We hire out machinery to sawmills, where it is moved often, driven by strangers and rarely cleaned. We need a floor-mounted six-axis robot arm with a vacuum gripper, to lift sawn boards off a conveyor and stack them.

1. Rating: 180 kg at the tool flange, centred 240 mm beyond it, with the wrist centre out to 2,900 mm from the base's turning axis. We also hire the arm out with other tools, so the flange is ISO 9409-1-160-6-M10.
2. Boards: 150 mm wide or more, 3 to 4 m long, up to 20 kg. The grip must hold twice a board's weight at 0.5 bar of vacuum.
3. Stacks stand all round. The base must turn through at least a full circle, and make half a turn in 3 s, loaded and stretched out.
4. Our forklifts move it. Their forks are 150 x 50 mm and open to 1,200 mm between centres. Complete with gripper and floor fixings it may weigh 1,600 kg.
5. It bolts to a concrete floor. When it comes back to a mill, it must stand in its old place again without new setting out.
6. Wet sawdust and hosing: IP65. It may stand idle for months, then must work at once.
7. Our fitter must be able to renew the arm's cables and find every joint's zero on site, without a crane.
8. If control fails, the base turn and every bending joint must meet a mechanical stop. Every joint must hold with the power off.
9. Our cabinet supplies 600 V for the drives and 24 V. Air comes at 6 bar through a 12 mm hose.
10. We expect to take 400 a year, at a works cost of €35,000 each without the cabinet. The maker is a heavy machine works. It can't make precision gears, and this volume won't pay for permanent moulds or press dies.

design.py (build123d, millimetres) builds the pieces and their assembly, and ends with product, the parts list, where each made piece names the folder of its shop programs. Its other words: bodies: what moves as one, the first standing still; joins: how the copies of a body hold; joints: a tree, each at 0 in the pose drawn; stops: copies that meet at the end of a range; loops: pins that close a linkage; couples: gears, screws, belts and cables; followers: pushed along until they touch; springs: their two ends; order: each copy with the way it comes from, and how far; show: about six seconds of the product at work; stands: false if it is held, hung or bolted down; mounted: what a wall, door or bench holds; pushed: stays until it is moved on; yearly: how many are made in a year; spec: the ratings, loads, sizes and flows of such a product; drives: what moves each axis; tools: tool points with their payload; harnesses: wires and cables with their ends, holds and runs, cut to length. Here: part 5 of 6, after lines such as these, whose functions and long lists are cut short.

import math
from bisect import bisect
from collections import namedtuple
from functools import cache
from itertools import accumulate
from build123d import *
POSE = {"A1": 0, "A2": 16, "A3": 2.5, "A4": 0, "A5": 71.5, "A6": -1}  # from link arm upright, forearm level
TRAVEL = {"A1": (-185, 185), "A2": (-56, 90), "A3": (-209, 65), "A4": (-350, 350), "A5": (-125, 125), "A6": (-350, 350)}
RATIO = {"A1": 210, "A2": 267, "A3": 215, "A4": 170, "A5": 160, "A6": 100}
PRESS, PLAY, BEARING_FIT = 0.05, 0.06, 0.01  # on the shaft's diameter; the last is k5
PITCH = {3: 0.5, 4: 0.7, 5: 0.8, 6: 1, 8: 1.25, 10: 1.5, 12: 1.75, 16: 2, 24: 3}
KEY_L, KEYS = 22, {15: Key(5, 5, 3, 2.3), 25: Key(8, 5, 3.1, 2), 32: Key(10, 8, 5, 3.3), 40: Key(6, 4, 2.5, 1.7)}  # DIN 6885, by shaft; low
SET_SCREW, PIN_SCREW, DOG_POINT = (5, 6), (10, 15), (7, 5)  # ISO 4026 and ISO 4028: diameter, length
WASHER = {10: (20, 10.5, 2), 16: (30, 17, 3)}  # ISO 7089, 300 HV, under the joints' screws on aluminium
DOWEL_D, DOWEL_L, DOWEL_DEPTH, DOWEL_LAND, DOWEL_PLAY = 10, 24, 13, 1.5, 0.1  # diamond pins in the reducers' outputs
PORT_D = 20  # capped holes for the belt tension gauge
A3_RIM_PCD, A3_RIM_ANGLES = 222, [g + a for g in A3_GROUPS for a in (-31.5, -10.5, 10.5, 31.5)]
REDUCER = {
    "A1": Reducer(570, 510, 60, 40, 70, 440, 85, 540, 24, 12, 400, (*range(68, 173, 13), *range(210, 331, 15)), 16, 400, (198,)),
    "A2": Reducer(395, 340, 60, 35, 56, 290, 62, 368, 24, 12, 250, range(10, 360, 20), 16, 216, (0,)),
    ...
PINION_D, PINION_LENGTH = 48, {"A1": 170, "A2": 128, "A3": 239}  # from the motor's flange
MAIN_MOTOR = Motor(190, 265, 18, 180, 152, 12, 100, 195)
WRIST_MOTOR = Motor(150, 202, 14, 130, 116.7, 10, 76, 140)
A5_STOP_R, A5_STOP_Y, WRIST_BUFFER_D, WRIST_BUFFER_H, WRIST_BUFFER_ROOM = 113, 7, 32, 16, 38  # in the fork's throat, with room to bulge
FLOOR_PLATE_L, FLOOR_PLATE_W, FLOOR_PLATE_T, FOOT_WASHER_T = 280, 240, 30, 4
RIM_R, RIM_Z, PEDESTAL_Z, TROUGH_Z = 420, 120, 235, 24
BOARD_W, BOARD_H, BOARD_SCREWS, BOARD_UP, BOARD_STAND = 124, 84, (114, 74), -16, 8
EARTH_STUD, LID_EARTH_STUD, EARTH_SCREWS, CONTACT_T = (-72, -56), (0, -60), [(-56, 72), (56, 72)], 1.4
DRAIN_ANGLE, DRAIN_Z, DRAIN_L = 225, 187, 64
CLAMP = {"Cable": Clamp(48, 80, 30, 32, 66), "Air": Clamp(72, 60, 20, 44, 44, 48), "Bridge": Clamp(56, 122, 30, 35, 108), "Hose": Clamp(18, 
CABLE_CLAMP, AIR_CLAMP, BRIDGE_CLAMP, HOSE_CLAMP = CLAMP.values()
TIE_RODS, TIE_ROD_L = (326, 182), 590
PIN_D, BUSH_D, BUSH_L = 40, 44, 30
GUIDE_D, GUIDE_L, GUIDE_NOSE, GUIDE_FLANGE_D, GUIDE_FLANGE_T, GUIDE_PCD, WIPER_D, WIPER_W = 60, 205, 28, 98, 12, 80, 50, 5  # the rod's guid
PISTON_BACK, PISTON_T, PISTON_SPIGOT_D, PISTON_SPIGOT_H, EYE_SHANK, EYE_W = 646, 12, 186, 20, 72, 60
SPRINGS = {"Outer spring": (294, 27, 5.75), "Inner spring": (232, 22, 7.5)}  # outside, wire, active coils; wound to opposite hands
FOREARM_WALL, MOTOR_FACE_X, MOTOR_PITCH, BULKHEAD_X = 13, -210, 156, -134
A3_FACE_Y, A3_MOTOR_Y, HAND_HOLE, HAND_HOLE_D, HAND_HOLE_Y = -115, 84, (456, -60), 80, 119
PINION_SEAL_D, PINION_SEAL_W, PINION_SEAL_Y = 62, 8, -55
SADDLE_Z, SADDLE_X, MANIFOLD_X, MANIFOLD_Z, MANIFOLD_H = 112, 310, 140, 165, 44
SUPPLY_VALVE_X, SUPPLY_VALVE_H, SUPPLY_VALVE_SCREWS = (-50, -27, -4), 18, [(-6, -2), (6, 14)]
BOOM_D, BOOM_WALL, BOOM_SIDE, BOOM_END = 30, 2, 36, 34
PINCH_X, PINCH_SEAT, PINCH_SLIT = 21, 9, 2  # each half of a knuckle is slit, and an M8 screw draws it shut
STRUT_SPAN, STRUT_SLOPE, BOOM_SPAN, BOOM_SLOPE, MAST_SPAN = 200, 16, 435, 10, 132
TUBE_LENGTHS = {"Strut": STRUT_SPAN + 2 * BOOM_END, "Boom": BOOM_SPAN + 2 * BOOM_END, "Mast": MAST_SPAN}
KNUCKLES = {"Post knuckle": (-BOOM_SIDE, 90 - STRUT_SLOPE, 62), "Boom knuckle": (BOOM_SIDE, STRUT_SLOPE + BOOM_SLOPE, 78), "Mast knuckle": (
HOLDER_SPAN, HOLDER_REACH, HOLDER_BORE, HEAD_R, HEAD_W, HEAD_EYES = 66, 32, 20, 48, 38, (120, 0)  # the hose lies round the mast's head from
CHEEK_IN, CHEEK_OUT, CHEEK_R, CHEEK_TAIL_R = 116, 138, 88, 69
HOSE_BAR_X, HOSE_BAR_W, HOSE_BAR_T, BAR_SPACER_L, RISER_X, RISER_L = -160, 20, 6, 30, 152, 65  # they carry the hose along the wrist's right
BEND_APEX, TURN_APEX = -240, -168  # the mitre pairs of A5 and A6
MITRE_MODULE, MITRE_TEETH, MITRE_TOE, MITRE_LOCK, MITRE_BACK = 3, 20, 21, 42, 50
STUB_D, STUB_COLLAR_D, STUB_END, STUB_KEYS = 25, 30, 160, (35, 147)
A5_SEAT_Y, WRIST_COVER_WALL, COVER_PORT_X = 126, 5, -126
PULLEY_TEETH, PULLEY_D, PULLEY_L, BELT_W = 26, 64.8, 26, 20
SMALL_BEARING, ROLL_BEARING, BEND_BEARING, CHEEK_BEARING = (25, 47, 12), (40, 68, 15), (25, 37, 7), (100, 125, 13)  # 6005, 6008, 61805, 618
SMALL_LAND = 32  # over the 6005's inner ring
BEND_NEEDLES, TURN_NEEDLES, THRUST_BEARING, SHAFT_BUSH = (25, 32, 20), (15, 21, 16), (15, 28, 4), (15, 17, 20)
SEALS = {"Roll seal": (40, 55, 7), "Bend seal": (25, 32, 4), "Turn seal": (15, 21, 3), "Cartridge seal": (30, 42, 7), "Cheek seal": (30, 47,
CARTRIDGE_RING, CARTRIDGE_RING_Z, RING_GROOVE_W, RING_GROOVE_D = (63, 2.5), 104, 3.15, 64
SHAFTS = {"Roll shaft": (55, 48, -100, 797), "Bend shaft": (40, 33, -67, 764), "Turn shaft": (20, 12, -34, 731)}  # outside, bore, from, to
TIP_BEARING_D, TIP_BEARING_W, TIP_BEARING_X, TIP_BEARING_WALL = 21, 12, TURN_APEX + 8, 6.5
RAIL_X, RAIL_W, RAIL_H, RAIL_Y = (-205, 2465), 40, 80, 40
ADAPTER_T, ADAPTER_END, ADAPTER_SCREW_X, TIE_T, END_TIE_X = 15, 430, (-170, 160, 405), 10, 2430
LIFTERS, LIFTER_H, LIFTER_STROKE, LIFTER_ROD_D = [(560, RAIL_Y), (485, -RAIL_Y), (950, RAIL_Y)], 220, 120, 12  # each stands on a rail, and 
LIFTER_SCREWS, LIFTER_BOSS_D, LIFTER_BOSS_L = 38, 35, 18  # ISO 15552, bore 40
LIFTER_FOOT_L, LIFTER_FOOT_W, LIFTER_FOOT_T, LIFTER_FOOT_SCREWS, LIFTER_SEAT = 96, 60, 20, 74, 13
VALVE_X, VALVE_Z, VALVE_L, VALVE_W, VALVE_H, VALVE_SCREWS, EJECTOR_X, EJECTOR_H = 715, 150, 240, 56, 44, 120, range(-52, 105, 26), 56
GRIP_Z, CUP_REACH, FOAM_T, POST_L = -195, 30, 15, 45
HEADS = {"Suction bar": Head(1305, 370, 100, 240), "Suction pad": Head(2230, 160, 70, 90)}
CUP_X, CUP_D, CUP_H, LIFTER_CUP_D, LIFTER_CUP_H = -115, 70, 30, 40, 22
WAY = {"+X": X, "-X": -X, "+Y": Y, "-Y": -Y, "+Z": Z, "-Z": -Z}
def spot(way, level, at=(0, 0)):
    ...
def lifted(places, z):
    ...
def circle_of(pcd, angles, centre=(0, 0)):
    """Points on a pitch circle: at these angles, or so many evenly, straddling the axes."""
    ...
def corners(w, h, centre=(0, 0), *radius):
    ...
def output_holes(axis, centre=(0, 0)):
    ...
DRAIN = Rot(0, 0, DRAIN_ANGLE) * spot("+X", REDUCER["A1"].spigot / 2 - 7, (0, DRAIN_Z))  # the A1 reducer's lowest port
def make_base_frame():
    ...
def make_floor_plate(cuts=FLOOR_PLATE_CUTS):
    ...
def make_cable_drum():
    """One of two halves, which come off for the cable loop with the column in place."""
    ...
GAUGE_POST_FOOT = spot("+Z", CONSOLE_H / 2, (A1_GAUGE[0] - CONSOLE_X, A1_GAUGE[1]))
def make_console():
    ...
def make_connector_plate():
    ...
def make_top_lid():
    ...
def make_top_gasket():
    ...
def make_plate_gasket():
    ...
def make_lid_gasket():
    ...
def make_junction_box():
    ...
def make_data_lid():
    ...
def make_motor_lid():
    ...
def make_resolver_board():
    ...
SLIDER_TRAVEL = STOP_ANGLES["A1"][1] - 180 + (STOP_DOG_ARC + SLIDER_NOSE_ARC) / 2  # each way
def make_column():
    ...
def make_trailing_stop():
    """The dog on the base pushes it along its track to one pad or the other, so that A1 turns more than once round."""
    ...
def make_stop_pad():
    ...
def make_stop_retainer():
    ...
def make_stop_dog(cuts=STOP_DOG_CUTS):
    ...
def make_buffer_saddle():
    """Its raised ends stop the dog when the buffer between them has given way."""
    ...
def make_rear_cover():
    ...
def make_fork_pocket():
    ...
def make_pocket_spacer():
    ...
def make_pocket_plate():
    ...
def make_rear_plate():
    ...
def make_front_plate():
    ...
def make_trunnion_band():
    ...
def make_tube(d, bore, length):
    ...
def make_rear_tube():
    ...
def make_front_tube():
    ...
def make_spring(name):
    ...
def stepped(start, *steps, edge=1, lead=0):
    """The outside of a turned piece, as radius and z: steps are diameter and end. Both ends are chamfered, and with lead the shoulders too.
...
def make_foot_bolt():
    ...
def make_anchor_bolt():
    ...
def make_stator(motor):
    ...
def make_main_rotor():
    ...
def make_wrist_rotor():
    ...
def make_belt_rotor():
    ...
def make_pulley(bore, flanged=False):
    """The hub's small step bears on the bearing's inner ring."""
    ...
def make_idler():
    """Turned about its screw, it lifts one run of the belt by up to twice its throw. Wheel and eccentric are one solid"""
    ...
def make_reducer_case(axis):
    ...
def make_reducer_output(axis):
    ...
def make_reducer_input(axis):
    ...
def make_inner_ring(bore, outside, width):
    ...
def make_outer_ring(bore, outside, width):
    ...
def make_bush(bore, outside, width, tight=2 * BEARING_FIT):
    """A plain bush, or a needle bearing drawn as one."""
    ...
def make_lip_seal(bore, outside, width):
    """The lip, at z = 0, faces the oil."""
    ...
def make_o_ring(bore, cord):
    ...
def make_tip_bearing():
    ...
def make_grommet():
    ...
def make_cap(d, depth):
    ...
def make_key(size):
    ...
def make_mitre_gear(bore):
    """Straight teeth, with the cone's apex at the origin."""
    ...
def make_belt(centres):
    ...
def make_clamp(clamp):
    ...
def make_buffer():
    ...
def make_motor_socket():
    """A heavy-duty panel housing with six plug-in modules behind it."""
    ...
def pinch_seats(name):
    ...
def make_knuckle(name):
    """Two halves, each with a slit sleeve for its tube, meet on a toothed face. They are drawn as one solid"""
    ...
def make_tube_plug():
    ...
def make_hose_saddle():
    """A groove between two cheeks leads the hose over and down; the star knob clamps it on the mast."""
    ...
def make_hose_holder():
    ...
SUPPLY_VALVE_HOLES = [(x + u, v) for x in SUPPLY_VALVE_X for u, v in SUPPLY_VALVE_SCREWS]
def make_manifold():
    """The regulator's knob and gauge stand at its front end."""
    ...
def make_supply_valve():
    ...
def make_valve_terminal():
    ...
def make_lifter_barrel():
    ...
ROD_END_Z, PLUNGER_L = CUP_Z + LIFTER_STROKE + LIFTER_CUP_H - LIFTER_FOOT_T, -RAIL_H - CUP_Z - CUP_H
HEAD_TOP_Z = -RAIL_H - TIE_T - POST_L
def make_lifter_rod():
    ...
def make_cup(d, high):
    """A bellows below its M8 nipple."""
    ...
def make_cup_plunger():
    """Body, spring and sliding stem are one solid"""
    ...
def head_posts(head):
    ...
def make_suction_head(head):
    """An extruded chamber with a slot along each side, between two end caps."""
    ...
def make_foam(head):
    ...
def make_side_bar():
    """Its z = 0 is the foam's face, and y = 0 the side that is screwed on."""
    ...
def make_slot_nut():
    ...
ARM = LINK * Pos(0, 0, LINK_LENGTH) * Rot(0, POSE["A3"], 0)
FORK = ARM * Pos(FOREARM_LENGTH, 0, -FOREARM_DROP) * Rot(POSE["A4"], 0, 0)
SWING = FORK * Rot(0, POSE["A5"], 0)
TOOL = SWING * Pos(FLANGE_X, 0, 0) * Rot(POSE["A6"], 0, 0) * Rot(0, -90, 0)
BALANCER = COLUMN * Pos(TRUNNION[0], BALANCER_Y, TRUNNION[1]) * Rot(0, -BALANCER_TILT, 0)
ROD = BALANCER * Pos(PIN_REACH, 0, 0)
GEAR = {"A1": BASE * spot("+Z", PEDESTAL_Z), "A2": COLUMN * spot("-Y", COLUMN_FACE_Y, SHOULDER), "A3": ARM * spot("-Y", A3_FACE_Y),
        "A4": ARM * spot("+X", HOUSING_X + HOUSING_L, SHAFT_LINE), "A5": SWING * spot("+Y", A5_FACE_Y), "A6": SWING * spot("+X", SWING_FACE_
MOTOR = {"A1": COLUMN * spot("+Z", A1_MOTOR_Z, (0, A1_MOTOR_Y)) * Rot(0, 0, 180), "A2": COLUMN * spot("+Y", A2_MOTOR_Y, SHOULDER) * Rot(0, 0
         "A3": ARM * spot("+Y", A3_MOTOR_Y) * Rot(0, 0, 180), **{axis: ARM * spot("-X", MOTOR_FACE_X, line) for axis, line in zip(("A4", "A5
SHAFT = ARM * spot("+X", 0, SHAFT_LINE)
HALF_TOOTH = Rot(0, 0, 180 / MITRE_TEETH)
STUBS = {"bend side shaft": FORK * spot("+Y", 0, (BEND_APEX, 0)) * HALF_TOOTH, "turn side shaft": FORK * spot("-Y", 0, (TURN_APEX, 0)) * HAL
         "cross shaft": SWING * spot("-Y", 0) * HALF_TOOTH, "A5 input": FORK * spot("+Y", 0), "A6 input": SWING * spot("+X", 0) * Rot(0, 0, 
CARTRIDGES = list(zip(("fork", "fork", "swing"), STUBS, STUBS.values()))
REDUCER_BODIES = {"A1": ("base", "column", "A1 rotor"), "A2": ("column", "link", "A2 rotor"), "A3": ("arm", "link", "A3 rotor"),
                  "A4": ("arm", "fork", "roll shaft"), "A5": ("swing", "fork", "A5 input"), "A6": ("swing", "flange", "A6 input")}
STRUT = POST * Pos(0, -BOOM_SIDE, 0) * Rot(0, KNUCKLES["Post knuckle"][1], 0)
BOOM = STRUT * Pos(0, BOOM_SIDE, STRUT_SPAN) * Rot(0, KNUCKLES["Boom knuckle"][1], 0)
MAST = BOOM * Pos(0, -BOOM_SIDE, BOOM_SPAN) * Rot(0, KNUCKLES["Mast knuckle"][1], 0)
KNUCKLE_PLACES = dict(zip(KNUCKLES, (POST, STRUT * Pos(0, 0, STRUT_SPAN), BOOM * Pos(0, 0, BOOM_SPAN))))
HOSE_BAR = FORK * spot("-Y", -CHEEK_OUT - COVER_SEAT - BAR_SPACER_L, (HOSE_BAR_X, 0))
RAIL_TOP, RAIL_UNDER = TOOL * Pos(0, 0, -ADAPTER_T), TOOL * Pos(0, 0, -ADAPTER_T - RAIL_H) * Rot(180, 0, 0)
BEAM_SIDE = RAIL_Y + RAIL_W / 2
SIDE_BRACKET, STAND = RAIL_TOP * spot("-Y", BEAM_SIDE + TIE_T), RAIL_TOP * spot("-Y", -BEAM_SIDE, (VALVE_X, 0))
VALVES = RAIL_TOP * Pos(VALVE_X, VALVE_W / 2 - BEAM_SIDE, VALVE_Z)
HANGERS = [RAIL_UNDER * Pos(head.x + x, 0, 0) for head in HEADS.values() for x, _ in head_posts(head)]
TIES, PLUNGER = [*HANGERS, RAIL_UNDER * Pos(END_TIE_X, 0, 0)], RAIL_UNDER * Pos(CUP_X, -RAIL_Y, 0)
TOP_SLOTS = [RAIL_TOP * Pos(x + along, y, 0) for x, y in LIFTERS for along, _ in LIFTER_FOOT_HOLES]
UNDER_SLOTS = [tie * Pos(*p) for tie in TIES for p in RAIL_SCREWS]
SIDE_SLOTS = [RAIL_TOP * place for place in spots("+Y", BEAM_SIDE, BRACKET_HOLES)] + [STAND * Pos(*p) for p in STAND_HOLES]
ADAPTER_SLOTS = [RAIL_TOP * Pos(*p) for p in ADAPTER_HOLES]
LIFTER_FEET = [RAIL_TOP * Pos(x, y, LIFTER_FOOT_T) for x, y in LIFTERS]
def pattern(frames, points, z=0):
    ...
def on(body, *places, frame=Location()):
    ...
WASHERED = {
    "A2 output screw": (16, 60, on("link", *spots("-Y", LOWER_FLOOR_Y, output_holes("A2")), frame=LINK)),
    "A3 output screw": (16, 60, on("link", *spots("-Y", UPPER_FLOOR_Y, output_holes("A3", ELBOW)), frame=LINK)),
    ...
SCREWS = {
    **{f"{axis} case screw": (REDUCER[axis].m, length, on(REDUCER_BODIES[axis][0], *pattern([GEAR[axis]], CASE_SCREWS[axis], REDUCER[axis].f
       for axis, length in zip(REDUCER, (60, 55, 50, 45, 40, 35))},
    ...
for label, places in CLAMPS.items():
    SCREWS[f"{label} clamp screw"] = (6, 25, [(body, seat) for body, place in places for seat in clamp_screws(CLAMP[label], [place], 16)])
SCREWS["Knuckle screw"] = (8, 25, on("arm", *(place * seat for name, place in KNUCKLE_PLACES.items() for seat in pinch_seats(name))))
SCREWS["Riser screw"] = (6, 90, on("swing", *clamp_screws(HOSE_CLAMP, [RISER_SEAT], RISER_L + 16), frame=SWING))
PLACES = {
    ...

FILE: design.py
    "Cartridge ring": [(body, place * Pos(0, 0, CARTRIDGE_RING_Z + RING_GROOVE_W / 2)) for body, _, place in CARTRIDGES],
    "Tip bearing": on("fork", FORK * spot("+X", TIP_BEARING_X)),
    "Bend spacer": on("bend shaft", FORK * spot("+X", FORK_FACE_X)),
    "Turn spacer": on("turn shaft", SHAFT * Pos(0, 0, BEND_END + THRUST_BEARING[2])),
    "Mitre gear": [("bend shaft", FORK * spot("-X", BEND_APEX)), *(stub for stub in STUBS.items() if stub[0] != "A5 input")],
    "Small-bore mitre gear": on("turn shaft", FORK * spot("-X", TURN_APEX)),
    "Wrist fork": on("fork", FORK),
    "Wrist buffer": on("fork", *A5_BUFFERS, frame=FORK),
    "Wrist cover": on("fork", spot("+Y", CHEEK_OUT), spot("-Y", -CHEEK_OUT), frame=FORK),
    "Bearing cartridge": [(body, place * HALF_TOOTH.inverse()) for body, _, place in CARTRIDGES],
    "Swing housing": on("swing", SWING),
    "Tool flange": on("flange", TOOL),
    "Air manifold": on("arm", ARM * MANIFOLD),
    "Boom post": on("arm", ARM * BOOM_FOOT),
    "Supply valve": on("arm", *(MANIFOLD * Pos(x, 0, MANIFOLD_H) for x in SUPPLY_VALVE_X), frame=ARM),
    **{name: on("arm", place) for name, place in KNUCKLE_PLACES.items()},
    **{name: on("arm", tube * Pos(0, 0, -BOOM_END)) for name, tube in zip(TUBE_LENGTHS, (STRUT, BOOM, MAST))},
    "Tube plug": on("arm", *(tube * end for tube, span in ((STRUT, STRUT_SPAN), (BOOM, BOOM_SPAN)) for end in (spot("+Z", span + BOOM_END), spot("-Z", -BOOM_END)))),
    "Hose saddle": on("arm", MAST * Pos(0, 0, MAST_SPAN)),
    "Hose holder": on("arm", BOOM * Pos(0, 0, HOLDER_SPAN)),
    "Bar spacer": on("fork", *pattern([HOSE_BAR], HOSE_BAR_HOLES, -BAR_SPACER_L)),
    "Hose bar": on("fork", HOSE_BAR),
    "Hose riser": on("swing", SWING * RISER_SEAT),
    "Adapter plate": on("flange", RAIL_TOP),
    "Centring ring": on("flange", TOOL * Pos(0, 0, -5)),
    "Tool pin": on("flange", TOOL * Pos(*TOOL_PIN[0], -10)),
    **{name: on("flange", RAIL_TOP * Pos(0, y, -RAIL_H / 2)) for name, y in RAILS.items()},
    "Slot nut": on("flange", *ADAPTER_SLOTS, *TOP_SLOTS, *UNDER_SLOTS, *SIDE_SLOTS, PLUNGER),
    "Tie plate": on("flange", *TIES),
    "Pad post": on("flange", *lifted(HANGERS, TIE_T)),
    **{name: on("flange", RAIL_TOP * Pos(head.x, 0, HEAD_TOP_Z)) for name, head in HEADS.items()},
    **{f"{name} foam": on("flange", RAIL_TOP * Pos(head.x, 0, GRIP_Z)) for name, head in HEADS.items()},
    "Side bracket": on("flange", SIDE_BRACKET),
    "Side bar": on("flange", RAIL_TOP * Pos(0, BEAM_SIDE, GRIP_Z)),
    "Cup plunger": on("flange", PLUNGER),
    "Suction cup": on("flange", PLUNGER * spot("-Z", PLUNGER_L)),
    "Valve stand": on("flange", STAND),
    "Valve terminal": on("flange", VALVES),
    "Lifter foot": on("flange", *lifted(LIFTER_FEET, -LIFTER_FOOT_T)),
    "Lifter cup": [(f"lifter {k}", foot * Pos(0, 0, ROD_END_Z)) for k, foot in enumerate(LIFTER_FEET, 1)],
    "Lifter barrel": on("flange", *LIFTER_FEET),
    "Lifter rod": [(f"lifter {k}", foot) for k, foot in enumerate(LIFTER_FEET, 1)],
}
HUB_LOCKS = {"Roll pulley": hub_lock(40), "Bend pulley": hub_lock(STUB_D), "Pulley": hub_lock(STUB_D),
             "Mitre gear": hub_lock(STUB_D, MITRE_LOCK), "Small-bore mitre gear": hub_lock(15, MITRE_LOCK)}
HUBS = {(name, k): (body, place * lock * Pos(0, 0, SET_SCREW[1])) for name, lock in HUB_LOCKS.items() for k, (body, place) in enumerate(PLACES[name], 1)}
PLACES["Set screw"] = list(HUBS.values())
KEY_NAMES = {40: "Roll shaft key", 25: "Stub key", 15: "Turn shaft key"}
KEYED = {key: [(f"{name}-{k}", (body, place * seat)) for name, s in SPINDLES.items() if s.d == d for k, (body, place) in enumerate(PLACES[name], 1) for seat in key_seats(d, s.keys)[0].places]
         for d, key in KEY_NAMES.items()}
PLACES |= {key: [place for _, place in seats] for key, seats in KEYED.items()}


def copies(name, piece=None):
    piece = piece or make_cap_screw(*SCREWS[name][:2])
    return [place * piece for _, place in PLACES[name]]


if __name__ == "__main__":
    assembly = Compound(children=[
        *copies("Base frame", make_base_frame()),  # Base frame
        *copies("Floor plate", make_floor_plate()),  # Floor plate
        *copies("Anchor bolt", make_anchor_bolt()),  # Anchor bolt
        *copies("Locating pin", make_turned(stepped(0, (20, 50), edge=2))),  # Locating pin
        *copies("Foot washer", make_tube(44, 25, FOOT_WASHER_T)),  # Foot washer
        *copies("Foot bolt", make_foot_bolt()),  # Foot bolt
        *copies("Cable drum", make_cable_drum()),  # Cable drum
        *copies("Console", make_console()),  # Console
        *copies("Cable grommet", make_grommet()),  # Cable grommet
        *copies("Plate gasket", make_plate_gasket()),  # Plate gasket
        *copies("Connector plate", make_connector_plate()),  # Connector plate
        *copies("Top gasket", make_top_gasket()),  # Top gasket
        *copies("Top lid", make_top_lid()),  # Top lid
        *copies("Blanking plug", make_hexagon_part(24, 6, (20, 12))),  # Blanking plug
        *copies("Earth bolt", make_hexagon_part(13, 5.3, (8, 25))),  # Earth bolt
        *copies("Earth nut", make_hexagon_part(13, 6.8, bore=8)),  # Earth nut
        *copies("Contact washer", make_tube(18, 8.2, CONTACT_T)),  # Contact washer
        *copies("Stop dog", make_stop_dog()),  # Stop dog
        *copies("Gauge post", make_gauge_post()),  # Gauge post
        *copies("Drain pipe", make_drain_pipe()),  # Drain pipe
        *copies("Air inlet", make_hexagon_part(24, 6, (20, 22), (17, 16), 8)),  # Air inlet
        *copies("Junction box", make_junction_box()),  # Junction box
        *copies("Lid gasket", make_lid_gasket()),  # Lid gasket
        *copies("Data lid", make_data_lid()),  # Data lid
        *copies("Motor lid", make_motor_lid()),  # Motor lid
        *copies("Data socket", make_hexagon_part(25, 4, (20, 12), (23, 20))),  # Data socket
        *copies("Bus socket", make_hexagon_part(24, 4, (20, 12), (12, 14))),  # Bus socket
        *copies("Panel nut", make_hexagon_part(24, 5, bore=20)),  # Panel nut
        *copies("Motor socket", make_motor_socket()),  # Motor socket
        *copies("Socket nut", make_hexagon_part(7, 3.2, above=(6, 1.8), bore=4)),  # Socket nut
        *copies("Standoff", make_tube(4.2, 3, BOARD_STAND)),  # Standoff
        *copies("Resolver board", make_resolver_board()),  # Resolver board
        *copies("Rotating column", make_column()),  # Rotating column
        *copies("Rear cover", make_rear_cover()),  # Rear cover
        *copies("Pocket plate", make_pocket_plate()),  # Pocket plate
        *copies("Pocket spacer", make_pocket_spacer()),  # Pocket spacer
        *copies("Fork pocket", make_fork_pocket()),  # Fork pocket
        *copies("Buffer saddle", make_buffer_saddle()),  # Buffer saddle
        *copies("Buffer", make_buffer()),  # Buffer
        *copies("Trailing stop", make_trailing_stop()),  # Trailing stop
        *copies("Stop pad", make_stop_pad()),  # Stop pad
        *copies("Stop retainer", make_stop_retainer()),  # Stop retainer
        *copies("Gauge cartridge", make_gauge_cartridge()),  # Gauge cartridge
        *copies("Oil plug", make_oil_plug()),  # Oil plug
        *copies("Cable clamp", make_clamp(CABLE_CLAMP)),  # Cable clamp
        *copies("Air clamp", make_clamp(AIR_CLAMP)),  # Air clamp
        *copies("Bridge clamp", make_clamp(BRIDGE_CLAMP)),  # Bridge clamp
        *copies("Hose clamp", make_clamp(HOSE_CLAMP)),  # Hose clamp
        *copies("Outer trunnion", make_pivot("Outer trunnion")),  # Outer trunnion
        *copies("Inner trunnion", make_pivot("Inner trunnion")),  # Inner trunnion
        *copies("Pin screw", make_pin_screw()),  # Pin screw
        *copies("Trunnion band", make_trunnion_band()),  # Trunnion band
        *copies("Trunnion bush", make_tube(BUSH_D - 10 + PRESS, PIN_D - 10, BUSH_L - 5)),  # Trunnion bush
        *copies("Rear tube", make_rear_tube()),  # Rear tube
        *copies("Front tube", make_front_tube()),  # Front tube
        *copies("Rear plate", make_rear_plate()),  # Rear plate
        *copies("Front plate", make_front_plate()),  # Front plate
        *copies("Tie rod", make_turned(stepped(-TIE_ROD_L, (16, 0), edge=0.6))),  # Tie rod
        *copies("Tie nut", make_hexagon_part(24, 14.8, bore=16)),  # Tie nut
        *copies("Outer spring", make_spring("Outer spring")),  # Outer spring
        *copies("Inner spring", make_spring("Inner spring")),  # Inner spring
        *copies("Rod bush", make_tube(BUSH_D + PRESS, PIN_D + PLAY, BUSH_L)),  # Rod bush
        *copies("Rod guide", make_rod_guide()),  # Rod guide
        *copies("Rod wiper", make_lip_seal(PIN_D, WIPER_D, WIPER_W)),  # Rod wiper
        *copies("Piston rod", make_piston_rod()),  # Piston rod
        *copies("Piston", make_piston()),  # Piston
        *copies("Rod eye", make_rod_eye()),  # Rod eye
        *copies("Link arm", make_link_arm()),  # Link arm
        *copies("Lever pin", make_pivot("Lever pin")),  # Lever pin
        *copies("Channel cover", make_channel_cover()),  # Channel cover
        *copies("Forearm", make_forearm()),  # Forearm
        *copies("Pinion seal", make_tube(PINION_SEAL_D + 0.3, PINION_D - 1, PINION_SEAL_W)),  # Pinion seal
        *copies("Hand hole cap", make_cap(HAND_HOLE_D, 12)),  # Hand hole cap
        *copies("Port cap", make_cap(PORT_D, WRIST_COVER_WALL)),  # Port cap
        *copies("Arm extension", make_extension()),  # Arm extension
        *copies("Wrist housing", make_wrist_housing()),  # Wrist housing
        *copies("Roll shaft", make_shaft("Roll shaft")),  # Roll shaft
        *copies("Bend shaft", make_shaft("Bend shaft")),  # Bend shaft
        *copies("Turn shaft", make_shaft("Turn shaft")),  # Turn shaft
        *copies("Roll hub", make_spindle("Roll hub")),  # Roll hub
        *copies("Bend hub", make_spindle("Bend hub")),  # Bend hub
        *copies("Turn hub", make_spindle("Turn hub")),  # Turn hub
        *copies("Roll input", make_spindle("Roll input")),  # Roll input
        *copies("Bend input", make_spindle("Bend input")),  # Bend input
        *copies("Turn input", make_spindle("Turn input")),  # Turn input
        *copies("Stub shaft", make_spindle("Stub shaft")),  # Stub shaft
        *copies("A5 input shaft", make_spindle("A5 input shaft")),  # A5 input shaft
        *copies("A6 input shaft", make_spindle("A6 input shaft")),  # A6 input shaft
        *copies("Roll pulley", make_pulley(40, True)),  # Roll pulley
        *copies("Bend pulley", make_pulley(STUB_D, True)),  # Bend pulley
        *copies("Pulley", make_pulley(STUB_D)),  # Pulley
        *copies("Motor belt", make_belt(MOTOR_PITCH)),  # Motor belt
        *copies("Bend belt", make_belt(-BEND_APEX)),  # Bend belt
        *copies("Turn belt", make_belt(-TURN_APEX)),  # Turn belt
        *copies("Belt idler", make_idler()),  # Belt idler
        *copies("Roll shaft key", make_key(KEYS[40])),  # Roll shaft key
        *copies("Turn shaft key", make_key(KEYS[15])),  # Turn shaft key
        *copies("Stub key", make_key(KEYS[STUB_D])),  # Stub key
        *copies("Set screw", make_set_screw(*SET_SCREW)),  # Set screw
        *copies("Small outer ring", make_tube(SMALL_BEARING[1], SMALL_LAND + 0.1, SMALL_BEARING[2])),  # Small outer ring
        *copies("Small inner ring", make_tube(SMALL_LAND, *SMALL_BEARING[::2])),  # Small inner ring
        *copies("Outboard outer ring", make_outer_ring(*SMALL_BEARING)),  # Outboard outer ring
        *copies("Outboard inner ring", make_inner_ring(*SMALL_BEARING)),  # Outboard inner ring
        *copies("Bend outer ring", make_outer_ring(*BEND_BEARING)),  # Bend outer ring
        *copies("Bend inner ring", make_inner_ring(*BEND_BEARING)),  # Bend inner ring
        *copies("Roll outer ring", make_outer_ring(*ROLL_BEARING)),  # Roll outer ring
        *copies("Roll inner ring", make_inner_ring(*ROLL_BEARING)),  # Roll inner ring
        *copies("Cheek outer ring", make_outer_ring(*CHEEK_BEARING)),  # Cheek outer ring
        *copies("Cheek inner ring", make_inner_ring(*CHEEK_BEARING)),  # Cheek inner ring
        *copies("Needle bush", make_bush(*BEND_NEEDLES)),  # Needle bush
        *copies("Shaft bush", make_bush(*SHAFT_BUSH, PRESS)),  # Shaft bush
        *copies("Turn bearing", make_bush(*TURN_NEEDLES)),  # Turn bearing
        *copies("Thrust bearing", make_bush(*THRUST_BEARING, 0)),  # Thrust bearing
        *copies("Roll seal", make_lip_seal(*SEALS["Roll seal"])),  # Roll seal
        *copies("Bend seal", make_lip_seal(*SEALS["Bend seal"])),  # Bend seal
        *copies("Turn seal", make_lip_seal(*SEALS["Turn seal"])),  # Turn seal
        *copies("Cheek seal", make_lip_seal(*SEALS["Cheek seal"])),  # Cheek seal
        *copies("Cartridge seal", make_lip_seal(*SEALS["Cartridge seal"])),  # Cartridge seal
        *copies("Cartridge ring", make_o_ring(*CARTRIDGE_RING)),  # Cartridge ring
        *copies("Tip bearing", make_tip_bearing()),  # Tip bearing

        *copies("Bend spacer", make_spacer("Bend spacer")),  # Bend spacer
        *copies("Turn spacer", make_spacer("Turn spacer")),  # Turn spacer
        *copies("Mitre gear", make_mitre_gear(STUB_D)),  # Mitre gear
        *copies("Small-bore mitre gear", make_mitre_gear(15)),  # Small-bore mitre gear
        *copies("Wrist fork", make_fork()),  # Wrist fork
        *copies("Wrist buffer", make_turned(stepped(0, (WRIST_BUFFER_D, WRIST_BUFFER_H), edge=0.5))),  # Wrist buffer
        *copies("Wrist cover", make_wrist_cover()),  # Wrist cover
        *copies("Bearing cartridge", make_cartridge()),  # Bearing cartridge
        *copies("Swing housing", make_swing_housing()),  # Swing housing
        *copies("Tool flange", make_tool_flange()),  # Tool flange
        *copies("Main stator", make_stator(MAIN_MOTOR)),  # Main stator
        *copies("Main rotor", make_main_rotor()),  # Main rotor
        *copies("Motor seal", make_o_ring(168, 6)),  # Motor seal
        *copies("Wrist stator", make_stator(WRIST_MOTOR)),  # Wrist stator
        *copies("Belt rotor", make_belt_rotor()),  # Belt rotor
        *copies("Wrist rotor", make_wrist_rotor()),  # Wrist rotor
        *copies("A1 reducer case", make_reducer_case("A1")),  # A1 reducer case
        *copies("A1 reducer output", make_reducer_output("A1")),  # A1 reducer output
        *copies("A1 reducer input", make_reducer_input("A1")),  # A1 reducer input
        *copies("A2 reducer case", make_reducer_case("A2")),  # A2 reducer case
        *copies("A2 reducer output", make_reducer_output("A2")),  # A2 reducer output
        *copies("A2 reducer input", make_reducer_input("A2")),  # A2 reducer input
        *copies("A3 reducer case", make_reducer_case("A3")),  # A3 reducer case
        *copies("A3 reducer output", make_reducer_output("A3")),  # A3 reducer output
        *copies("A3 reducer input", make_reducer_input("A3")),  # A3 reducer input
        *copies("A4 reducer case", make_reducer_case("A4")),  # A4 reducer case
        *copies("A4 reducer output", make_reducer_output("A4")),  # A4 reducer output
        *copies("A4 reducer input", make_reducer_input("A4")),  # A4 reducer input
        *copies("A5 reducer case", make_reducer_case("A5")),  # A5 reducer case
        *copies("A5 reducer output", make_reducer_output("A5")),  # A5 reducer output
        *copies("A5 reducer input", make_reducer_input("A5")),  # A5 reducer input
        *copies("A6 reducer case", make_reducer_case("A6")),  # A6 reducer case
        *copies("A6 reducer output", make_reducer_output("A6")),  # A6 reducer output
        *copies("A6 reducer input", make_reducer_input("A6")),  # A6 reducer input
        *copies("Output dowel", make_diamond_pin()),  # Output dowel
        *copies("M10 washer", make_tube(*WASHER[10])),  # M10 washer
        *copies("M16 washer", make_tube(*WASHER[16])),  # M16 washer
        *copies("Air manifold", make_manifold()),  # Air manifold
        *copies("Boom post", make_boom_post()),  # Boom post
        *copies("Supply valve", make_supply_valve()),  # Supply valve
        *copies("Post knuckle", make_knuckle("Post knuckle")),  # Post knuckle
        *copies("Boom knuckle", make_knuckle("Boom knuckle")),  # Boom knuckle
        *copies("Mast knuckle", make_knuckle("Mast knuckle")),  # Mast knuckle
        *copies("Strut", make_boom_tube("Strut")),  # Strut
        *copies("Boom", make_boom_tube("Boom")),  # Boom
        *copies("Mast", make_boom_tube("Mast")),  # Mast
        *copies("Tube plug", make_tube_plug()),  # Tube plug
        *copies("Hose saddle", make_hose_saddle()),  # Hose saddle
        *copies("Bar spacer", make_tube(10, 6.4, BAR_SPACER_L)),  # Bar spacer
        *copies("Hose bar", make_hose_bar()),  # Hose bar
        *copies("Hose riser", make_hose_riser()),  # Hose riser
        *copies("Hose holder", make_hose_holder()),  # Hose holder
        *copies("Adapter plate", make_adapter_plate()),  # Adapter plate
        *copies("Centring ring", make_centring_ring()),  # Centring ring
        *copies("Tool pin", make_turned(stepped(0, (10, 20)))),  # Tool pin
        *copies("Right rail", make_rail("Right rail")),  # Right rail
        *copies("Left rail", make_rail("Left rail")),  # Left rail
        *copies("Slot nut", make_slot_nut()),  # Slot nut
        *copies("Tie plate", make_tie_plate()),  # Tie plate
        *copies("Lifter foot", make_lifter_foot()),  # Lifter foot
        *copies("Side bracket", make_side_bracket()),  # Side bracket
        *copies("Valve stand", make_valve_stand()),  # Valve stand
        *copies("Pad post", make_pad_post()),  # Pad post
        *copies("Cup plunger", make_cup_plunger()),  # Cup plunger
        *copies("Suction cup", make_cup(CUP_D, CUP_H)),  # Suction cup
        *copies("Lifter cup", make_cup(LIFTER_CUP_D, LIFTER_CUP_H)),  # Lifter cup
        *copies("Suction bar", make_suction_head(HEADS["Suction bar"])),  # Suction bar
        *copies("Suction pad", make_suction_head(HEADS["Suction pad"])),  # Suction pad
        *copies("Suction bar foam", make_foam(HEADS["Suction bar"])),  # Suction bar foam
        *copies("Suction pad foam", make_foam(HEADS["Suction pad"])),  # Suction pad foam
        *copies("Side bar", make_side_bar()),  # Side bar
        *copies("Valve terminal", make_valve_terminal()),  # Valve terminal
        *copies("Lifter barrel", make_lifter_barrel()),  # Lifter barrel
        *copies("Lifter rod", make_lifter_rod()),  # Lifter rod
        *copies("A1 case screw"),  # A1 case screw
        *copies("A2 case screw"),  # A2 case screw
        *copies("A3 case screw"),  # A3 case screw
        *copies("A4 case screw"),  # A4 case screw
        *copies("A5 case screw"),  # A5 case screw
        *copies("A6 case screw"),  # A6 case screw
        *copies("A1 output screw"),  # A1 output screw
        *copies("A2 output screw"),  # A2 output screw
        *copies("A3 output screw"),  # A3 output screw
        *copies("A4 output screw"),  # A4 output screw
        *copies("A5 output screw"),  # A5 output screw
        *copies("A6 output screw"),  # A6 output screw
        *copies("A1 motor screw"),  # A1 motor screw
        *copies("A2 motor screw"),  # A2 motor screw
        *copies("A3 motor screw"),  # A3 motor screw
        *copies("A4 motor screw"),  # A4 motor screw
        *copies("A5 motor screw"),  # A5 motor screw
        *copies("A6 motor screw"),  # A6 motor screw
        *copies("A3 rim screw"),  # A3 rim screw
        *copies("Extension screw"),  # Extension screw
        *copies("Dog screw"),  # Dog screw
        *copies("Retainer screw"),  # Retainer screw
        *copies("Buffer screw"),  # Buffer screw
        *copies("Guide screw"),  # Guide screw
        *copies("Earth screw"),  # Earth screw
        *copies("Equipment screw"),  # Equipment screw
        *copies("Drum screw"),  # Drum screw
        *copies("Console screw"),  # Console screw
        *copies("Plate screw"),  # Plate screw
        *copies("Top lid screw"),  # Top lid screw
        *copies("Box screw"),  # Box screw
        *copies("Lid screw"),  # Lid screw
        *copies("Socket screw"),  # Socket screw
        *copies("Board screw"),  # Board screw
        *copies("Rear cover screw"),  # Rear cover screw
        *copies("Pocket screw"),  # Pocket screw
        *copies("Blanking screw"),  # Blanking screw
        *copies("Channel screw"),  # Channel screw
        *copies("Manifold screw"),  # Manifold screw
        *copies("Supply valve screw"),  # Supply valve screw
        *copies("Wrist screw"),  # Wrist screw
        *copies("Cartridge screw"),  # Cartridge screw
        *copies("Idler screw"),  # Idler screw
        *copies("Wrist cover screw"),  # Wrist cover screw
        *copies("Hose bar screw"),  # Hose bar screw
        *copies("Knuckle screw"),  # Knuckle screw
        *copies("Riser screw"),  # Riser screw
        *copies("Tool screw"),  # Tool screw
        *copies("Adapter screw"),  # Adapter screw
        *copies("Top screw"),  # Top screw
        *copies("Side screw"),  # Side screw
        *copies("Hanger screw"),  # Hanger screw
        *copies("Post screw"),  # Post screw
        *copies("Lifter screw"),  # Lifter screw
        *copies("Cable clamp screw"),  # Cable clamp screw
        *copies("Air clamp screw"),  # Air clamp screw
        *copies("Bridge clamp screw"),  # Bridge clamp screw
        *copies("Hose clamp screw"),  # Hose clamp screw
    ])


# ---------------------------------------------------------------- product

def at(frame, x=0, y=0, z=0):
    return [round(v, 3) for v in (frame * Pos(x, y, z)).position]


def way(frame, axis="+Z", by=1):
    return [round(by * v, 6) for v in (frame * Pos(WAY[axis])).position - frame.position]


def named(name, *numbers):
    return [f"{name}-{k}" for k in numbers or range(1, len(PLACES[name]) + 1)]


def place_of(copy):
    name, _, k = copy.rpartition("-")
    return PLACES[name][int(k) - 1][1]


def thread(d, start, end, male=False, pitch=None):
    return {"male": male, "d": d, "pitch": pitch or PITCH[d], "from": list(start), "to": list(end)}


def made(name, material, finish, **more):
    return {name: {"folder": name.lower().replace(" ", "_"), "material": material, "finish": finish, **more}}


def bought(name, what, finish, grams, material="steel", **more):
    return {name: {"bought": what, "finish": finish, "material": material, "grams": grams, **more}}


ORANGE, BLACK, GREY = "#e2581c paint", "#1c1d20 paint", "#9a9c9e paint"
IRON, SHEET, MILD, STRONG, C45 = "ductile iron", "steel DC01", "mild steel S235", "structural steel S355", "steel C45"
CAST_ALU, ALU, EXTRUDED_ALU, RUBBER = "aluminium A356", "aluminium 6061-T6", "aluminium 6063-T6", "rubber NBR"  # the foundry treats the A356 to T6
MAIN_SERVO = "AC servomotor 600 V, 32 N m, 85 N m peak, 3800 rpm, 18 A, with shaft seal, 24 V holding brake of 60 N m, resolver and thermistor"
WRIST_SERVO = "AC servomotor 600 V, 11 N m, 30 N m peak, 3300 rpm, 7 A, with 24 V holding brake of 22 N m, resolver and thermistor"
LIFTER = "pneumatic vacuum lifting cylinder 40 x 120 with a hollow rod"
REDUCER_GRAMS = {"A1": (62000, 80000, 1800), "A2": (36000, 52000, 1400), "A3": (19000, 28000, 2900), "A4": (4200, 11500, 500), "A5": (5600, 8000, 240), "A6": (3700, 5000, 190)}
RATINGS = {"A1": (4900, 12000, 86), "A2": (6800, 17000, 84), "A3": (4900, 12000, 84), "A4": (1450, 3700, 100), "A5": (1200, 3000, 110), "A6": (780, 1900, 184)}

PIECES = {}
for entry in (
    made("Base frame", IRON, ORANGE), made("Rotating column", IRON, ORANGE), made("Floor plate", MILD, "#5c3a32 paint"),
    *(made(name, CAST_ALU, ORANGE) for name in ("Console", "Link arm", "Forearm", "Arm extension", "Wrist housing", "Wrist fork", "Wrist cover", "Swing housing")),
    *(made(name, CAST_ALU, BLACK) for name in ("Junction box", "Trunnion band", "Rear plate", "Front plate")),
    *(made(name, SHEET, BLACK) for name in ("Cable drum", "Data lid", "Motor lid", "Channel cover")),
    made("Rear cover", SHEET, GREY), made("Connector plate", SHEET, ORANGE), made("Top lid", SHEET, "#3a3836 paint"),
    *(made(name, MILD, "#3a3836 paint") for name in ("Pocket plate", "Pocket spacer", "Fork pocket", *TUBE_LENGTHS)),
    *(made(name, ALU, BLACK) for name in ("Rear tube", "Front tube")),
    *(made(name, "spring steel", "blackened steel") for name in SPRINGS),
    *(made(name, C45, "steel") for name in (*SHAFTS, *SPINDLES, "Bearing cartridge", *SPACERS)),
    *(made(name, STRONG, "zinc steel") for name in ("Stop dog", "Stop retainer", "Trailing stop", "Buffer saddle", "Hose bar")),
    *(made(name, RUBBER, "black rubber") for name in ("Plate gasket", "Top gasket", "Lid gasket", "Stop pad")),
    *(made(name, C45, "blackened steel") for name in ("Outer trunnion", "Inner trunnion", "Lever pin", "Tool flange")),
    # The piston rod's and the boom post's threads are set with thread locker
    made("Piston rod", C45, "chrome", threads=[thread(24, (0, 0, -EYE_SHANK), (0, 0, 30 - EYE_SHANK), True), thread(24, (0, 0, ROD_SHOULDER), (0, 0, -PISTON_BACK - PISTON_T), True)]),
    made("Piston", C45, "blackened steel", threads=[thread(24, (0, 0, PISTON_SPIGOT_H), (0, 0, -PISTON_T))]),
    made("Rod eye", C45, "blackened steel", threads=[thread(24, (-EYE_SHANK, 0, 0), (35 - EYE_SHANK, 0, 0))]),
    made("Boom post", C45, "blackened steel", threads=[thread(16, (0, 0, 0), (0, 0, -24), True)]),
    made("Gauge post", C45, "blackened steel", threads=[thread(12, (0, 0, 0), (0, 0, -18), True)]),
    *(made(name, ALU, "aluminium") for name in ("Rod guide", "Adapter plate", "Centring ring", "Tie plate", "Pad post", "Lifter foot", "Side bracket", "Valve stand", "Hose riser")),
    *(made(name, EXTRUDED_ALU, "aluminium") for name in RAILS), made("Resolver board", "FR4", "green plastic"),
    bought("Main stator", MAIN_SERVO, BLACK, 18000), bought("Main rotor", MAIN_SERVO, "steel", 7500),
    bought("Wrist stator", WRIST_SERVO, BLACK, 8800), bought("Wrist rotor", WRIST_SERVO, "steel", 3200), bought("Belt rotor", WRIST_SERVO, "steel", 3500),
    *(bought(f"{axis} reducer {part}", f"cycloidal reducer {r.od} mm, {RATIO[axis]}:1, {RATINGS[axis][0]} N m, with main bearings, lip seals and O-rings", finish, grams,
             **({"threads": [thread(r.out_m, (*p, r.face), (*p, r.face - 2.2 * r.out_m)) for p in output_holes(axis)]} if part == "output" else {}))
      for axis, r in REDUCER.items() for part, finish, grams in zip(("case", "output", "input"), (ORANGE, "steel", "steel"), REDUCER_GRAMS[axis])),
    *({f"Small {ring} ring": {"bought": "BEARING 6005"}} for ring in ("outer", "inner")),
    *(bought(f"Roll {ring} ring", "ball bearing 6008-2RS, 40 x 68 x 15", "steel", 95) for ring in ("outer", "inner")),
    *(bought(f"Cheek {ring} ring", "ball bearing 61820-2RS, 100 x 125 x 13", "steel", 155) for ring in ("outer", "inner")),
    *(bought(f"Outboard {ring} ring", "ball bearing 6005-2RS, 25 x 47 x 12", "steel", 40) for ring in ("outer", "inner")),
    *(bought(f"Bend {ring} ring", "ball bearing 61805-2RS, 25 x 37 x 7", "steel", 11) for ring in ("outer", "inner")),
    bought("Needle bush", "sealed needle roller bearing HK2520-2RS", "steel", 31), bought("Turn bearing", "sealed needle roller bearing HK1516-2RS", "steel", 15),
    bought("Tip bearing", "needle roller bearing BK1512", "steel", 13), bought("Thrust bearing", "needle thrust bearing AXK1528 with two washers AS1528", "steel", 10),
    bought("Shaft bush", "wrapped bronze bush 15 x 17 x 20 with oil pockets", "bronze", 8, "bronze"),  # its bore is sized last: reamed to 15.04 after pressing in
    *(bought(name, f"rotary shaft seal {bore} x {d} x {w}", "black rubber", round((d * d - bore * bore) * w / 1000, 1), "rubber FKM") for name, (bore, d, w) in SEALS.items()),
    bought("Rod wiper", "rod wiper seal 40 x 50 x 5", "black rubber", 6, RUBBER), bought("Port cap", "rubber cap for a 20 mm hole", ORANGE, 3, RUBBER),
    {"Cartridge ring": {"bought": "ORING {}x{}".format(*CARTRIDGE_RING), "material": RUBBER}}, bought("Output dowel", f"hardened diamond locating pin {DOWEL_D} x {DOWEL_L}", "steel", 12),
    {f"M{m} washer": {"bought": f"ISO7089 M{m}", "finish": ORANGE} for m in WASHER},
    bought("Contact washer", "toothed contact washer M8", "zinc steel", 2),
    bought("Pinion seal", "rotary shaft seal DIN 3760 48 x 62 x 8", "black rubber", 16, RUBBER), bought("Hand hole cap", "rubber cap for an 80 mm hole", "black rubber", 35, RUBBER),
    bought("Cable grommet", "split multi-cable grommet for a 64 mm hole", "black rubber", 30, RUBBER),
    bought("Pulley", "steel pulley HTD 26-8M-20, bore 25 H7", "steel", 390),
    bought("Bend pulley", "flanged steel pulley HTD 26-8M-20, bore 25 H7", "steel", 450), bought("Roll pulley", "flanged steel pulley HTD 26-8M-20, bore 40 H7", "steel", 330),
    bought("Belt idler", "flanged idler HTD 22-8M-20 on an eccentric ball bearing", "steel", 300),
    bought("Rod bush", "PTFE-lined bronze bush ISO 3547, 40 x 44 x 30", "bronze", 60, "bronze"), bought("Trunnion bush", "PTFE-lined bronze bush ISO 3547, 30 x 34 x 25", "bronze", 38, "bronze"),
    bought("Mitre gear", "hardened mitre gear, module 3, 20 teeth, bore 25", "steel", 260), bought("Small-bore mitre gear", "hardened mitre gear, module 3, 20 teeth, bore 15", "steel", 330),
    *(bought(name, f"toothed belt HTD {2 * centres + 8 * PULLEY_TEETH}-8M-20", "black rubber", 65, "rubber")
      for name, centres in (("Motor belt", MOTOR_PITCH), ("Bend belt", -BEND_APEX), ("Turn belt", -TURN_APEX))),
    *(bought(name, f"parallel key DIN 6885 {KEYS[d].width} x {KEYS[d].height} x {KEY_L}", "steel", 5) for d, name in KEY_NAMES.items()),
    {"Set screw": {"bought": "ISO4026 M{}x{}".format(*SET_SCREW), "finish": "blackened steel"}},
    bought("Pin screw", "dog-point set screw ISO 4028 M10 x 20", "blackened steel", 9, threads=[thread(10, (0, 0, 0), (0, 0, -PIN_SCREW[1]), True)]),
    {"Earth bolt": {"bought": "ISO4017 M8x25"}, "Earth nut": {"bought": "ISO4032 M8"}, "Socket nut": {"bought": "ISO10511 M4"}, "Foot washer": {"bought": "ISO7089 M24"}},
    {"Motor seal": {"bought": "ORING 168x6", "material": RUBBER}, "Tie rod": {"bought": f"ROD M16x{TIE_ROD_L}", "finish": BLACK},
     "Tie nut": {"bought": "ISO4032 M16", "finish": BLACK}, "Standoff": {"bought": "STANDOFF M3x8"}, "Tool pin": {"bought": "ISO2338 10x20"}},
    *({name: {"bought": f"ISO4762 M{m}x{length}", "finish": ORANGE if name in WASHERED or any(word in name for word in ("case", "output", "Wrist")) else "blackened steel"}} for name, (m, length, _) in SCREWS.items()),
    bought("Anchor bolt", "resin floor anchor M16 with nut", "zinc steel", 110),
    {"Foot bolt": {"bought": "ISO4017 M24x65", "finish": "zinc steel"}, "Locating pin": {"bought": "ISO2338 20x50"}},
    bought("Air inlet", "bulkhead push-in fitting M20 x 1.5 for 12 mm hose", "nickel", 60, "brass", threads=[thread(20, (0, 0, 0), (0, 0, -22), True, 1.5)]),
    bought("Data socket", "M23 panel socket, 12 pins, thread M20 x 1.5", "nickel", 55, "brass", threads=[thread(20, (0, 0, 0), (0, 0, -12), True, 1.5)]),
    bought("Bus socket", "M12 panel feed-through, 5 pins, thread M20 x 1.5", "nickel", 40, "brass", threads=[thread(20, (0, 0, 0), (0, 0, -12), True, 1.5)]),
    bought("Blanking plug", "blanking plug M20 x 1.5 with O-ring", "nickel", 25, "brass", threads=[thread(20, (0, 0, 0), (0, 0, -12), True, 1.5)]),
    bought("Panel nut", "lock nut M20 x 1.5", "nickel", 8, "brass", threads=[thread(20, (0, 0, 0), (0, 0, 5), False, 1.5)]),
    bought("Motor socket", "heavy-duty panel socket, six motor modules, 690 V 23 A", "aluminium", 420, "aluminium"),
    bought("Buffer", "polyurethane stop buffer 54 x 40 x 26, 92 Shore A, on a steel plate", "black rubber", 150, "TPU"),
    bought("Wrist buffer", f"round polyurethane stop buffer {WRIST_BUFFER_D} x {WRIST_BUFFER_H}, 92 Shore A", "black rubber", 15, "TPU"),
    bought("Gauge cartridge", "mastering gauge cartridge M8 with sprung pin and cap", "steel", 40, threads=[thread(8, (0, 0, 0), (0, 0, -10), True)]),
    bought("Oil plug", "magnetic screw plug DIN 908 M16 with sealing ring", ORANGE, 25, threads=[thread(16, (0, 0, 0), (0, 0, -12), True)]),
    bought("Drain pipe", "hexagon extension nipple M16 x 64", "zinc steel", 110, threads=[thread(16, (0, 0, 0), (0, 0, -12), True), thread(16, (0, 0, DRAIN_L), (0, 0, DRAIN_L - 16))]),
    *(bought(f"{label} clamp", f"split conduit clamp {clamp.bore} mm, screws {clamp.screws} apart", "black plastic", 60, "PA6") for label, clamp in CLAMP.items()),
    bought("Air manifold", "air manifold G1/4 with regulator, gauge, three valve stations and a bus coupling", "dark grey paint", 520, "aluminium",
           threads=[thread(3, (*p, MANIFOLD_H), (*p, MANIFOLD_H - 10)) for p in SUPPLY_VALVE_HOLES]),
    bought("Supply valve", "plug-in 3/2 air valve for the manifold", "#27507e plastic", 60, "aluminium"),  # shut-off, soft start and exhaust
    *(bought(name, kind, look, grams, "aluminium", threads=[thread(8, at(seat, z=-PINCH_SEAT - PINCH_SLIT / 2), at(seat, z=1 - PINCH_SEAT - BOOM_SIDE / 2)) for seat in pinch_seats(name)])
      for name, kind, look, grams in (("Post knuckle", "swivel tube clamp 30 x 30", "aluminium", 380), ("Boom knuckle", "heavy swivel tube clamp 30 x 30", "dark grey paint", 620),
                                      ("Mast knuckle", "cross tube clamp 30 x 30", "dark grey paint", 460))),
    bought("Hose saddle", "hose saddle 18 mm with a star-knob clamp for a 30 mm tube", "black plastic", 420, "PA6"), bought("Bar spacer", "spacer sleeve 10 x 6.4 x 30", "zinc steel", 11),
    bought("Tube plug", "ribbed end plug for a 30 x 2 tube", "black plastic", 5, "HDPE"),
    bought("Hose holder", "hose clip 20 mm with a clamp for a 30 mm tube", "black plastic", 40, "PA6"),
    bought("Slot nut", "T-slot nut 8, M8", "zinc steel", 14, threads=[thread(8, (0, 0, -4), (0, 0, -11.5))]),
    bought("Suction cup", "bellows suction cup 70 mm with an M8 nipple", "#b03a30 plastic", 50, "aluminium", threads=[thread(8, (0, 0, 0), (0, 0, 9), True)]),
    bought("Lifter cup", "bellows suction cup 40 mm with an M8 nipple", "black rubber", 20, "aluminium", threads=[thread(8, (0, 0, 0), (0, 0, 9), True)]),
    bought("Cup plunger", "level compensator M8 for a suction cup, 35 mm stroke", "aluminium", 140, "aluminium",
           threads=[thread(8, (0, 0, 0), (0, 0, -10), True), thread(8, (0, 0, PLUNGER_L), (0, 0, PLUNGER_L - 12))]),
    *(bought(name, f"suction head {head.width} x {head.length} with check valves", "aluminium", head.width * head.length // 20, "aluminium",
             threads=[thread(10, (*p, 0), (*p, -20)) for p in head_posts(head)]) for name, head in HEADS.items()),
    *(bought(f"{name} foam", f"self-adhesive sealing foam for a suction head {head.width} x {head.length}", "black rubber", head.width * head.length // 600, "foam") for name, head in HEADS.items()),
    bought("Side bar", "foam-faced suction bar 44 x 368 with check valves", "dark grey paint", 750, "aluminium", threads=[thread(8, (x, 0, z - GRIP_Z), (x, -16, z - GRIP_Z)) for x, z in SIDE_BAR_HOLES]),
    bought("Valve terminal", "terminal of seven bistable vacuum ejectors with vacuum switches, 24 V 9 W, 6 bar", "dark grey paint", 1850, "aluminium",
           threads=[thread(8, (x, -VALVE_W / 2, z - VALVE_Z), (x, 16 - VALVE_W / 2, z - VALVE_Z)) for x, z in VALVE_HOLES]),
    bought("Lifter barrel", LIFTER, "aluminium", 900, "aluminium",
           threads=[thread(6, (*p, a), (*p, b)) for p in corners(LIFTER_SCREWS, LIFTER_SCREWS) for a, b in ((0, 16), (LIFTER_H, LIFTER_H - 16))]),
    bought("Lifter rod", LIFTER, "steel", 380, threads=[thread(8, (0, 0, ROD_END_Z), (0, 0, ROD_END_Z + 12))]),
):
    PIECES |= entry
for name, wall in (("Pulley", 16), ("Bend pulley", 16), ("Roll pulley", 8.5), ("Mitre gear", 6.5), ("Small-bore mitre gear", 11.5)):
    PIECES[name]["threads"] = [thread(SET_SCREW[0], at(HUB_LOCKS[name], z=wall), at(HUB_LOCKS[name]))]
PIECES["Forearm"]["threads"] = [thread(16, at(BOOM_FOOT), at(BOOM_FOOT, z=-28))]
PIECES["Console"]["threads"] = [thread(12, at(GAUGE_POST_FOOT), at(GAUGE_POST_FOOT, z=-22))]
PIECES["A1 reducer case"]["threads"] = [thread(16, at(Pos(0, 0, -PEDESTAL_Z) * DRAIN), at(Pos(0, 0, -PEDESTAL_Z) * DRAIN, z=-14))]
PIECES["A3 reducer output"]["threads"] += [thread(10, (*p, REDUCER["A3"].face), (*p, REDUCER["A3"].face - 22)) for p in circle_of(A3_RIM_PCD, A3_RIM_ANGLES)]

BODIES = {"base": []}
for name, places in PLACES.items():
    for k, (body, _) in enumerate(places, 1):
        BODIES.setdefault(body, []).append(f"{name}-{k}")


def hinge(name, carrier, moves, frame, axis="+Z", **more):
    return {"name": name, "type": "hinge", "on": carrier, "moves": moves, "at": at(frame), "axis": way(frame, axis), **more}


CHAIN = ("base", "column", "link", "arm", "fork", "swing", "flange")
# The axes' ranges are the controller's; the stops of A1, A2, A3 and A5 lie just beyond them
JOINTS = [
    *(hinge(axis, CHAIN[k], CHAIN[k + 1], GEAR[axis], "-Z" if axis in ("A2", "A3") else "+Z", range=[end - POSE[axis] for end in TRAVEL[axis]]) for k, axis in enumerate(POSE)),
    *(hinge(f"{axis} rotor", "column" if axis < "A3" else "arm", f"{axis} rotor", MOTOR[axis], "-Z") for axis in ("A1", "A2", "A3", "A4", "A5")),
    hinge("roll shaft", "arm", "roll shaft", SHAFT), hinge("bend shaft", "fork", "bend shaft", SHAFT), hinge("turn shaft", "fork", "turn shaft", SHAFT),
    *(hinge(name, carrier, name, place) for carrier, (name, place) in zip(("fork", "fork", "swing", "swing", "swing"), STUBS.items())),
    hinge("balancer", "column", "balancer", BALANCER, "+Y"),
    hinge("trailing stop", "column", "trailing stop", place_of("Trailing stop-1"), range=[-SLIDER_TRAVEL, SLIDER_TRAVEL]),
    {"name": "rod", "type": "slide", "on": "balancer", "moves": "rod", "at": at(ROD), "axis": way(ROD, "+X"), "range": [-30, 215]},
    *({"name": f"lifter {k}", "type": "slide", "on": "flange", "moves": f"lifter {k}", "at": at(foot), "axis": way(foot, "-Z"), "range": [0, LIFTER_STROKE]} for k, foot in enumerate(LIFTER_FEET, 1))]

COUPLES = [
    *({"follows": REDUCER_BODIES[axis][2], "drive": axis, "ratio": RATIO[axis], "between": [f"{axis} reducer input-1", f"{axis} reducer output-1"], "unit": True} for axis in POSE),
    {"follows": "A4 rotor", "drive": "roll shaft", "between": ["Pulley-5", "Roll pulley-1"], "belt": "Motor belt-1"},
    {"follows": "bend side shaft", "drive": "A5 input", "between": ["Pulley-1", "Pulley-4"], "belt": "Bend belt-1"},
    {"follows": "bend shaft", "drive": "bend side shaft", "ratio": 1, "between": ["Mitre gear-1", "Mitre gear-2"]},
    {"follows": "A5 rotor", "drive": "bend shaft", "between": ["Pulley-6", "Bend pulley-1"], "belt": "Motor belt-2"},
    {"follows": "cross shaft", "drive": "A6 input", "ratio": -1, "between": ["Mitre gear-4", "Mitre gear-5"]},
    {"follows": "turn side shaft", "drive": "cross shaft", "between": ["Pulley-2", "Pulley-3"], "belt": "Turn belt-1"},
    {"follows": "turn shaft", "drive": "turn side shaft", "ratio": 1, "between": ["Small-bore mitre gear-1", "Mitre gear-3"]}]

MOTOR_PARTS = {axis: [stator, rotor] for axis, stator, rotor in zip(POSE, named("Main stator") + named("Wrist stator"), named("Main rotor") + named("Belt rotor") + named("Wrist rotor"))}
DRIVES = [
    *({"joint": axis, "by": MOTOR_PARTS[axis], "rated": rated, "peak": peak, "speed": speed, "brake": True,
       **({"with": "A4"} if axis > "A4" else {})}  # A6 turns with A5 as well
      for axis, (rated, peak, speed) in RATINGS.items()),
    *({"joint": f"lifter {k}", "by": [f"Lifter barrel-{k}", f"Lifter rod-{k}"], "rated": 60, "peak": 80, "speed": 300} for k in (1, 2, 3))]


def keys_of(shaft):
    return [f"{key}-{k}" for key, seats in KEYED.items() for k, (copy, _) in enumerate(seats, 1) if copy == shaft]


# Machined faces that close a gear room, the wrist motors' flanges, the wrist covers and the boxes' backs go together with flange sealant, which isn't drawn
PRESSED = {
    "Data lid-1": named("Standoff"), "Floor plate-1": ["Locating pin-1"], "Floor plate-3": ["Locating pin-2"], "Console-1": ["Cable grommet-1"],
    "Trunnion band-1": named("Trunnion bush"), "Rod guide-1": ["Rod wiper-1", *named("Rod bush", 1, 2)], "Rod eye-1": named("Rod bush", 3, 4), "Tool flange-1": ["Tool pin-1"],
    "Strut-1": named("Tube plug", 1, 2), "Boom-1": named("Tube plug", 3, 4),
    "Forearm-1": ["Pinion seal-1", "Hand hole cap-1", *named("Port cap", 1, 2)], "Wrist cover-1": ["Port cap-3"], "Wrist cover-2": ["Port cap-4"],
    "Wrist housing-1": ["Roll seal-1"], "Wrist fork-1": ["Tip bearing-1", "Cheek seal-1"], "Cheek inner ring-1": ["Bearing cartridge-3"],
    "Roll hub-1": ["Roll inner ring-1", "Needle bush-1"], "Bend hub-1": ["Bend inner ring-1", "Turn bearing-1"],
    "Roll input-1": ["Roll inner ring-2", "Bend seal-1"], "Bend input-1": ["Bend inner ring-2", "Turn bearing-2", "Turn seal-1", "Shaft bush-1"],
    "A5 input shaft-1": ["Small inner ring-2"], "A6 input shaft-1": ["Small inner ring-3"],
    **{f"Stub shaft-{k}": [f"Small inner ring-{k + 3}", f"Outboard inner ring-{k}"] for k in (1, 2, 3)},
    **{f"Bearing cartridge-{k}": [f"Cartridge seal-{k}"] for k in (1, 2, 3)},
    **{f"A{k} reducer output-1": named("Output dowel", k) for k in range(1, 6)}, "A6 reducer output-1": named("Output dowel", 6, 7)}
BONDED = {
    "Rotating column-1": named("Stop pad"), "Forearm-1": ["Roll outer ring-1"], "Wrist housing-1": ["Roll outer ring-2"], "Wrist fork-1": ["Cheek outer ring-1"],
    "Roll hub-1": ["Roll shaft-1", "Bend outer ring-1"], "Bend hub-1": ["Bend shaft-1"], "Turn hub-1": ["Turn shaft-1"], "Roll input-1": ["Bend outer ring-2"], "Bend input-1": ["Small inner ring-1"],
    "A4 reducer output-1": ["Small outer ring-1"], "A5 reducer output-1": ["Small outer ring-2"], "Swing housing-1": ["Small outer ring-3"],
    **{f"Bearing cartridge-{k}": [f"Small outer ring-{k + 3}", f"Outboard outer ring-{k}"] for k in (1, 2, 3)}}
JOINS = [*([a, b, "press"] for a, others in PRESSED.items() for b in others),
         *([shaft, key, "press"] for name in SPINDLES for shaft in named(name) for key in keys_of(shaft)),
         *([a, b, "glue"] for a, others in BONDED.items() for b in others),  # retaining compound
         ["Pocket plate-1", "Fork pocket-1", "weld"], ["Pocket plate-2", "Pocket spacer-1", "weld"], ["Pocket spacer-1", "Fork pocket-2", "weld"],  # MIG fillets
         *([f"{name}-1", f"{name} foam-1", "glue"] for name in HEADS),
         *(["Wrist fork-1", buffer, "glue"] for buffer in named("Wrist buffer")),  # two-part polyurethane adhesive, on primed faces
         *([f"{knuckle}-1", f"{tube}-1", "clamp"] for knuckle, *tubes in zip(KNUCKLES, ("Boom post", *TUBE_LENGTHS), TUBE_LENGTHS) for tube in tubes),
         ["Hose holder-1", "Boom-1", "clamp"], ["Hose saddle-1", "Mast-1", "clamp"]]


def put(what, frame, axis, travel):
    return {"put": [what] if isinstance(what, str) else what, "from": way(frame, axis), "travel": travel}
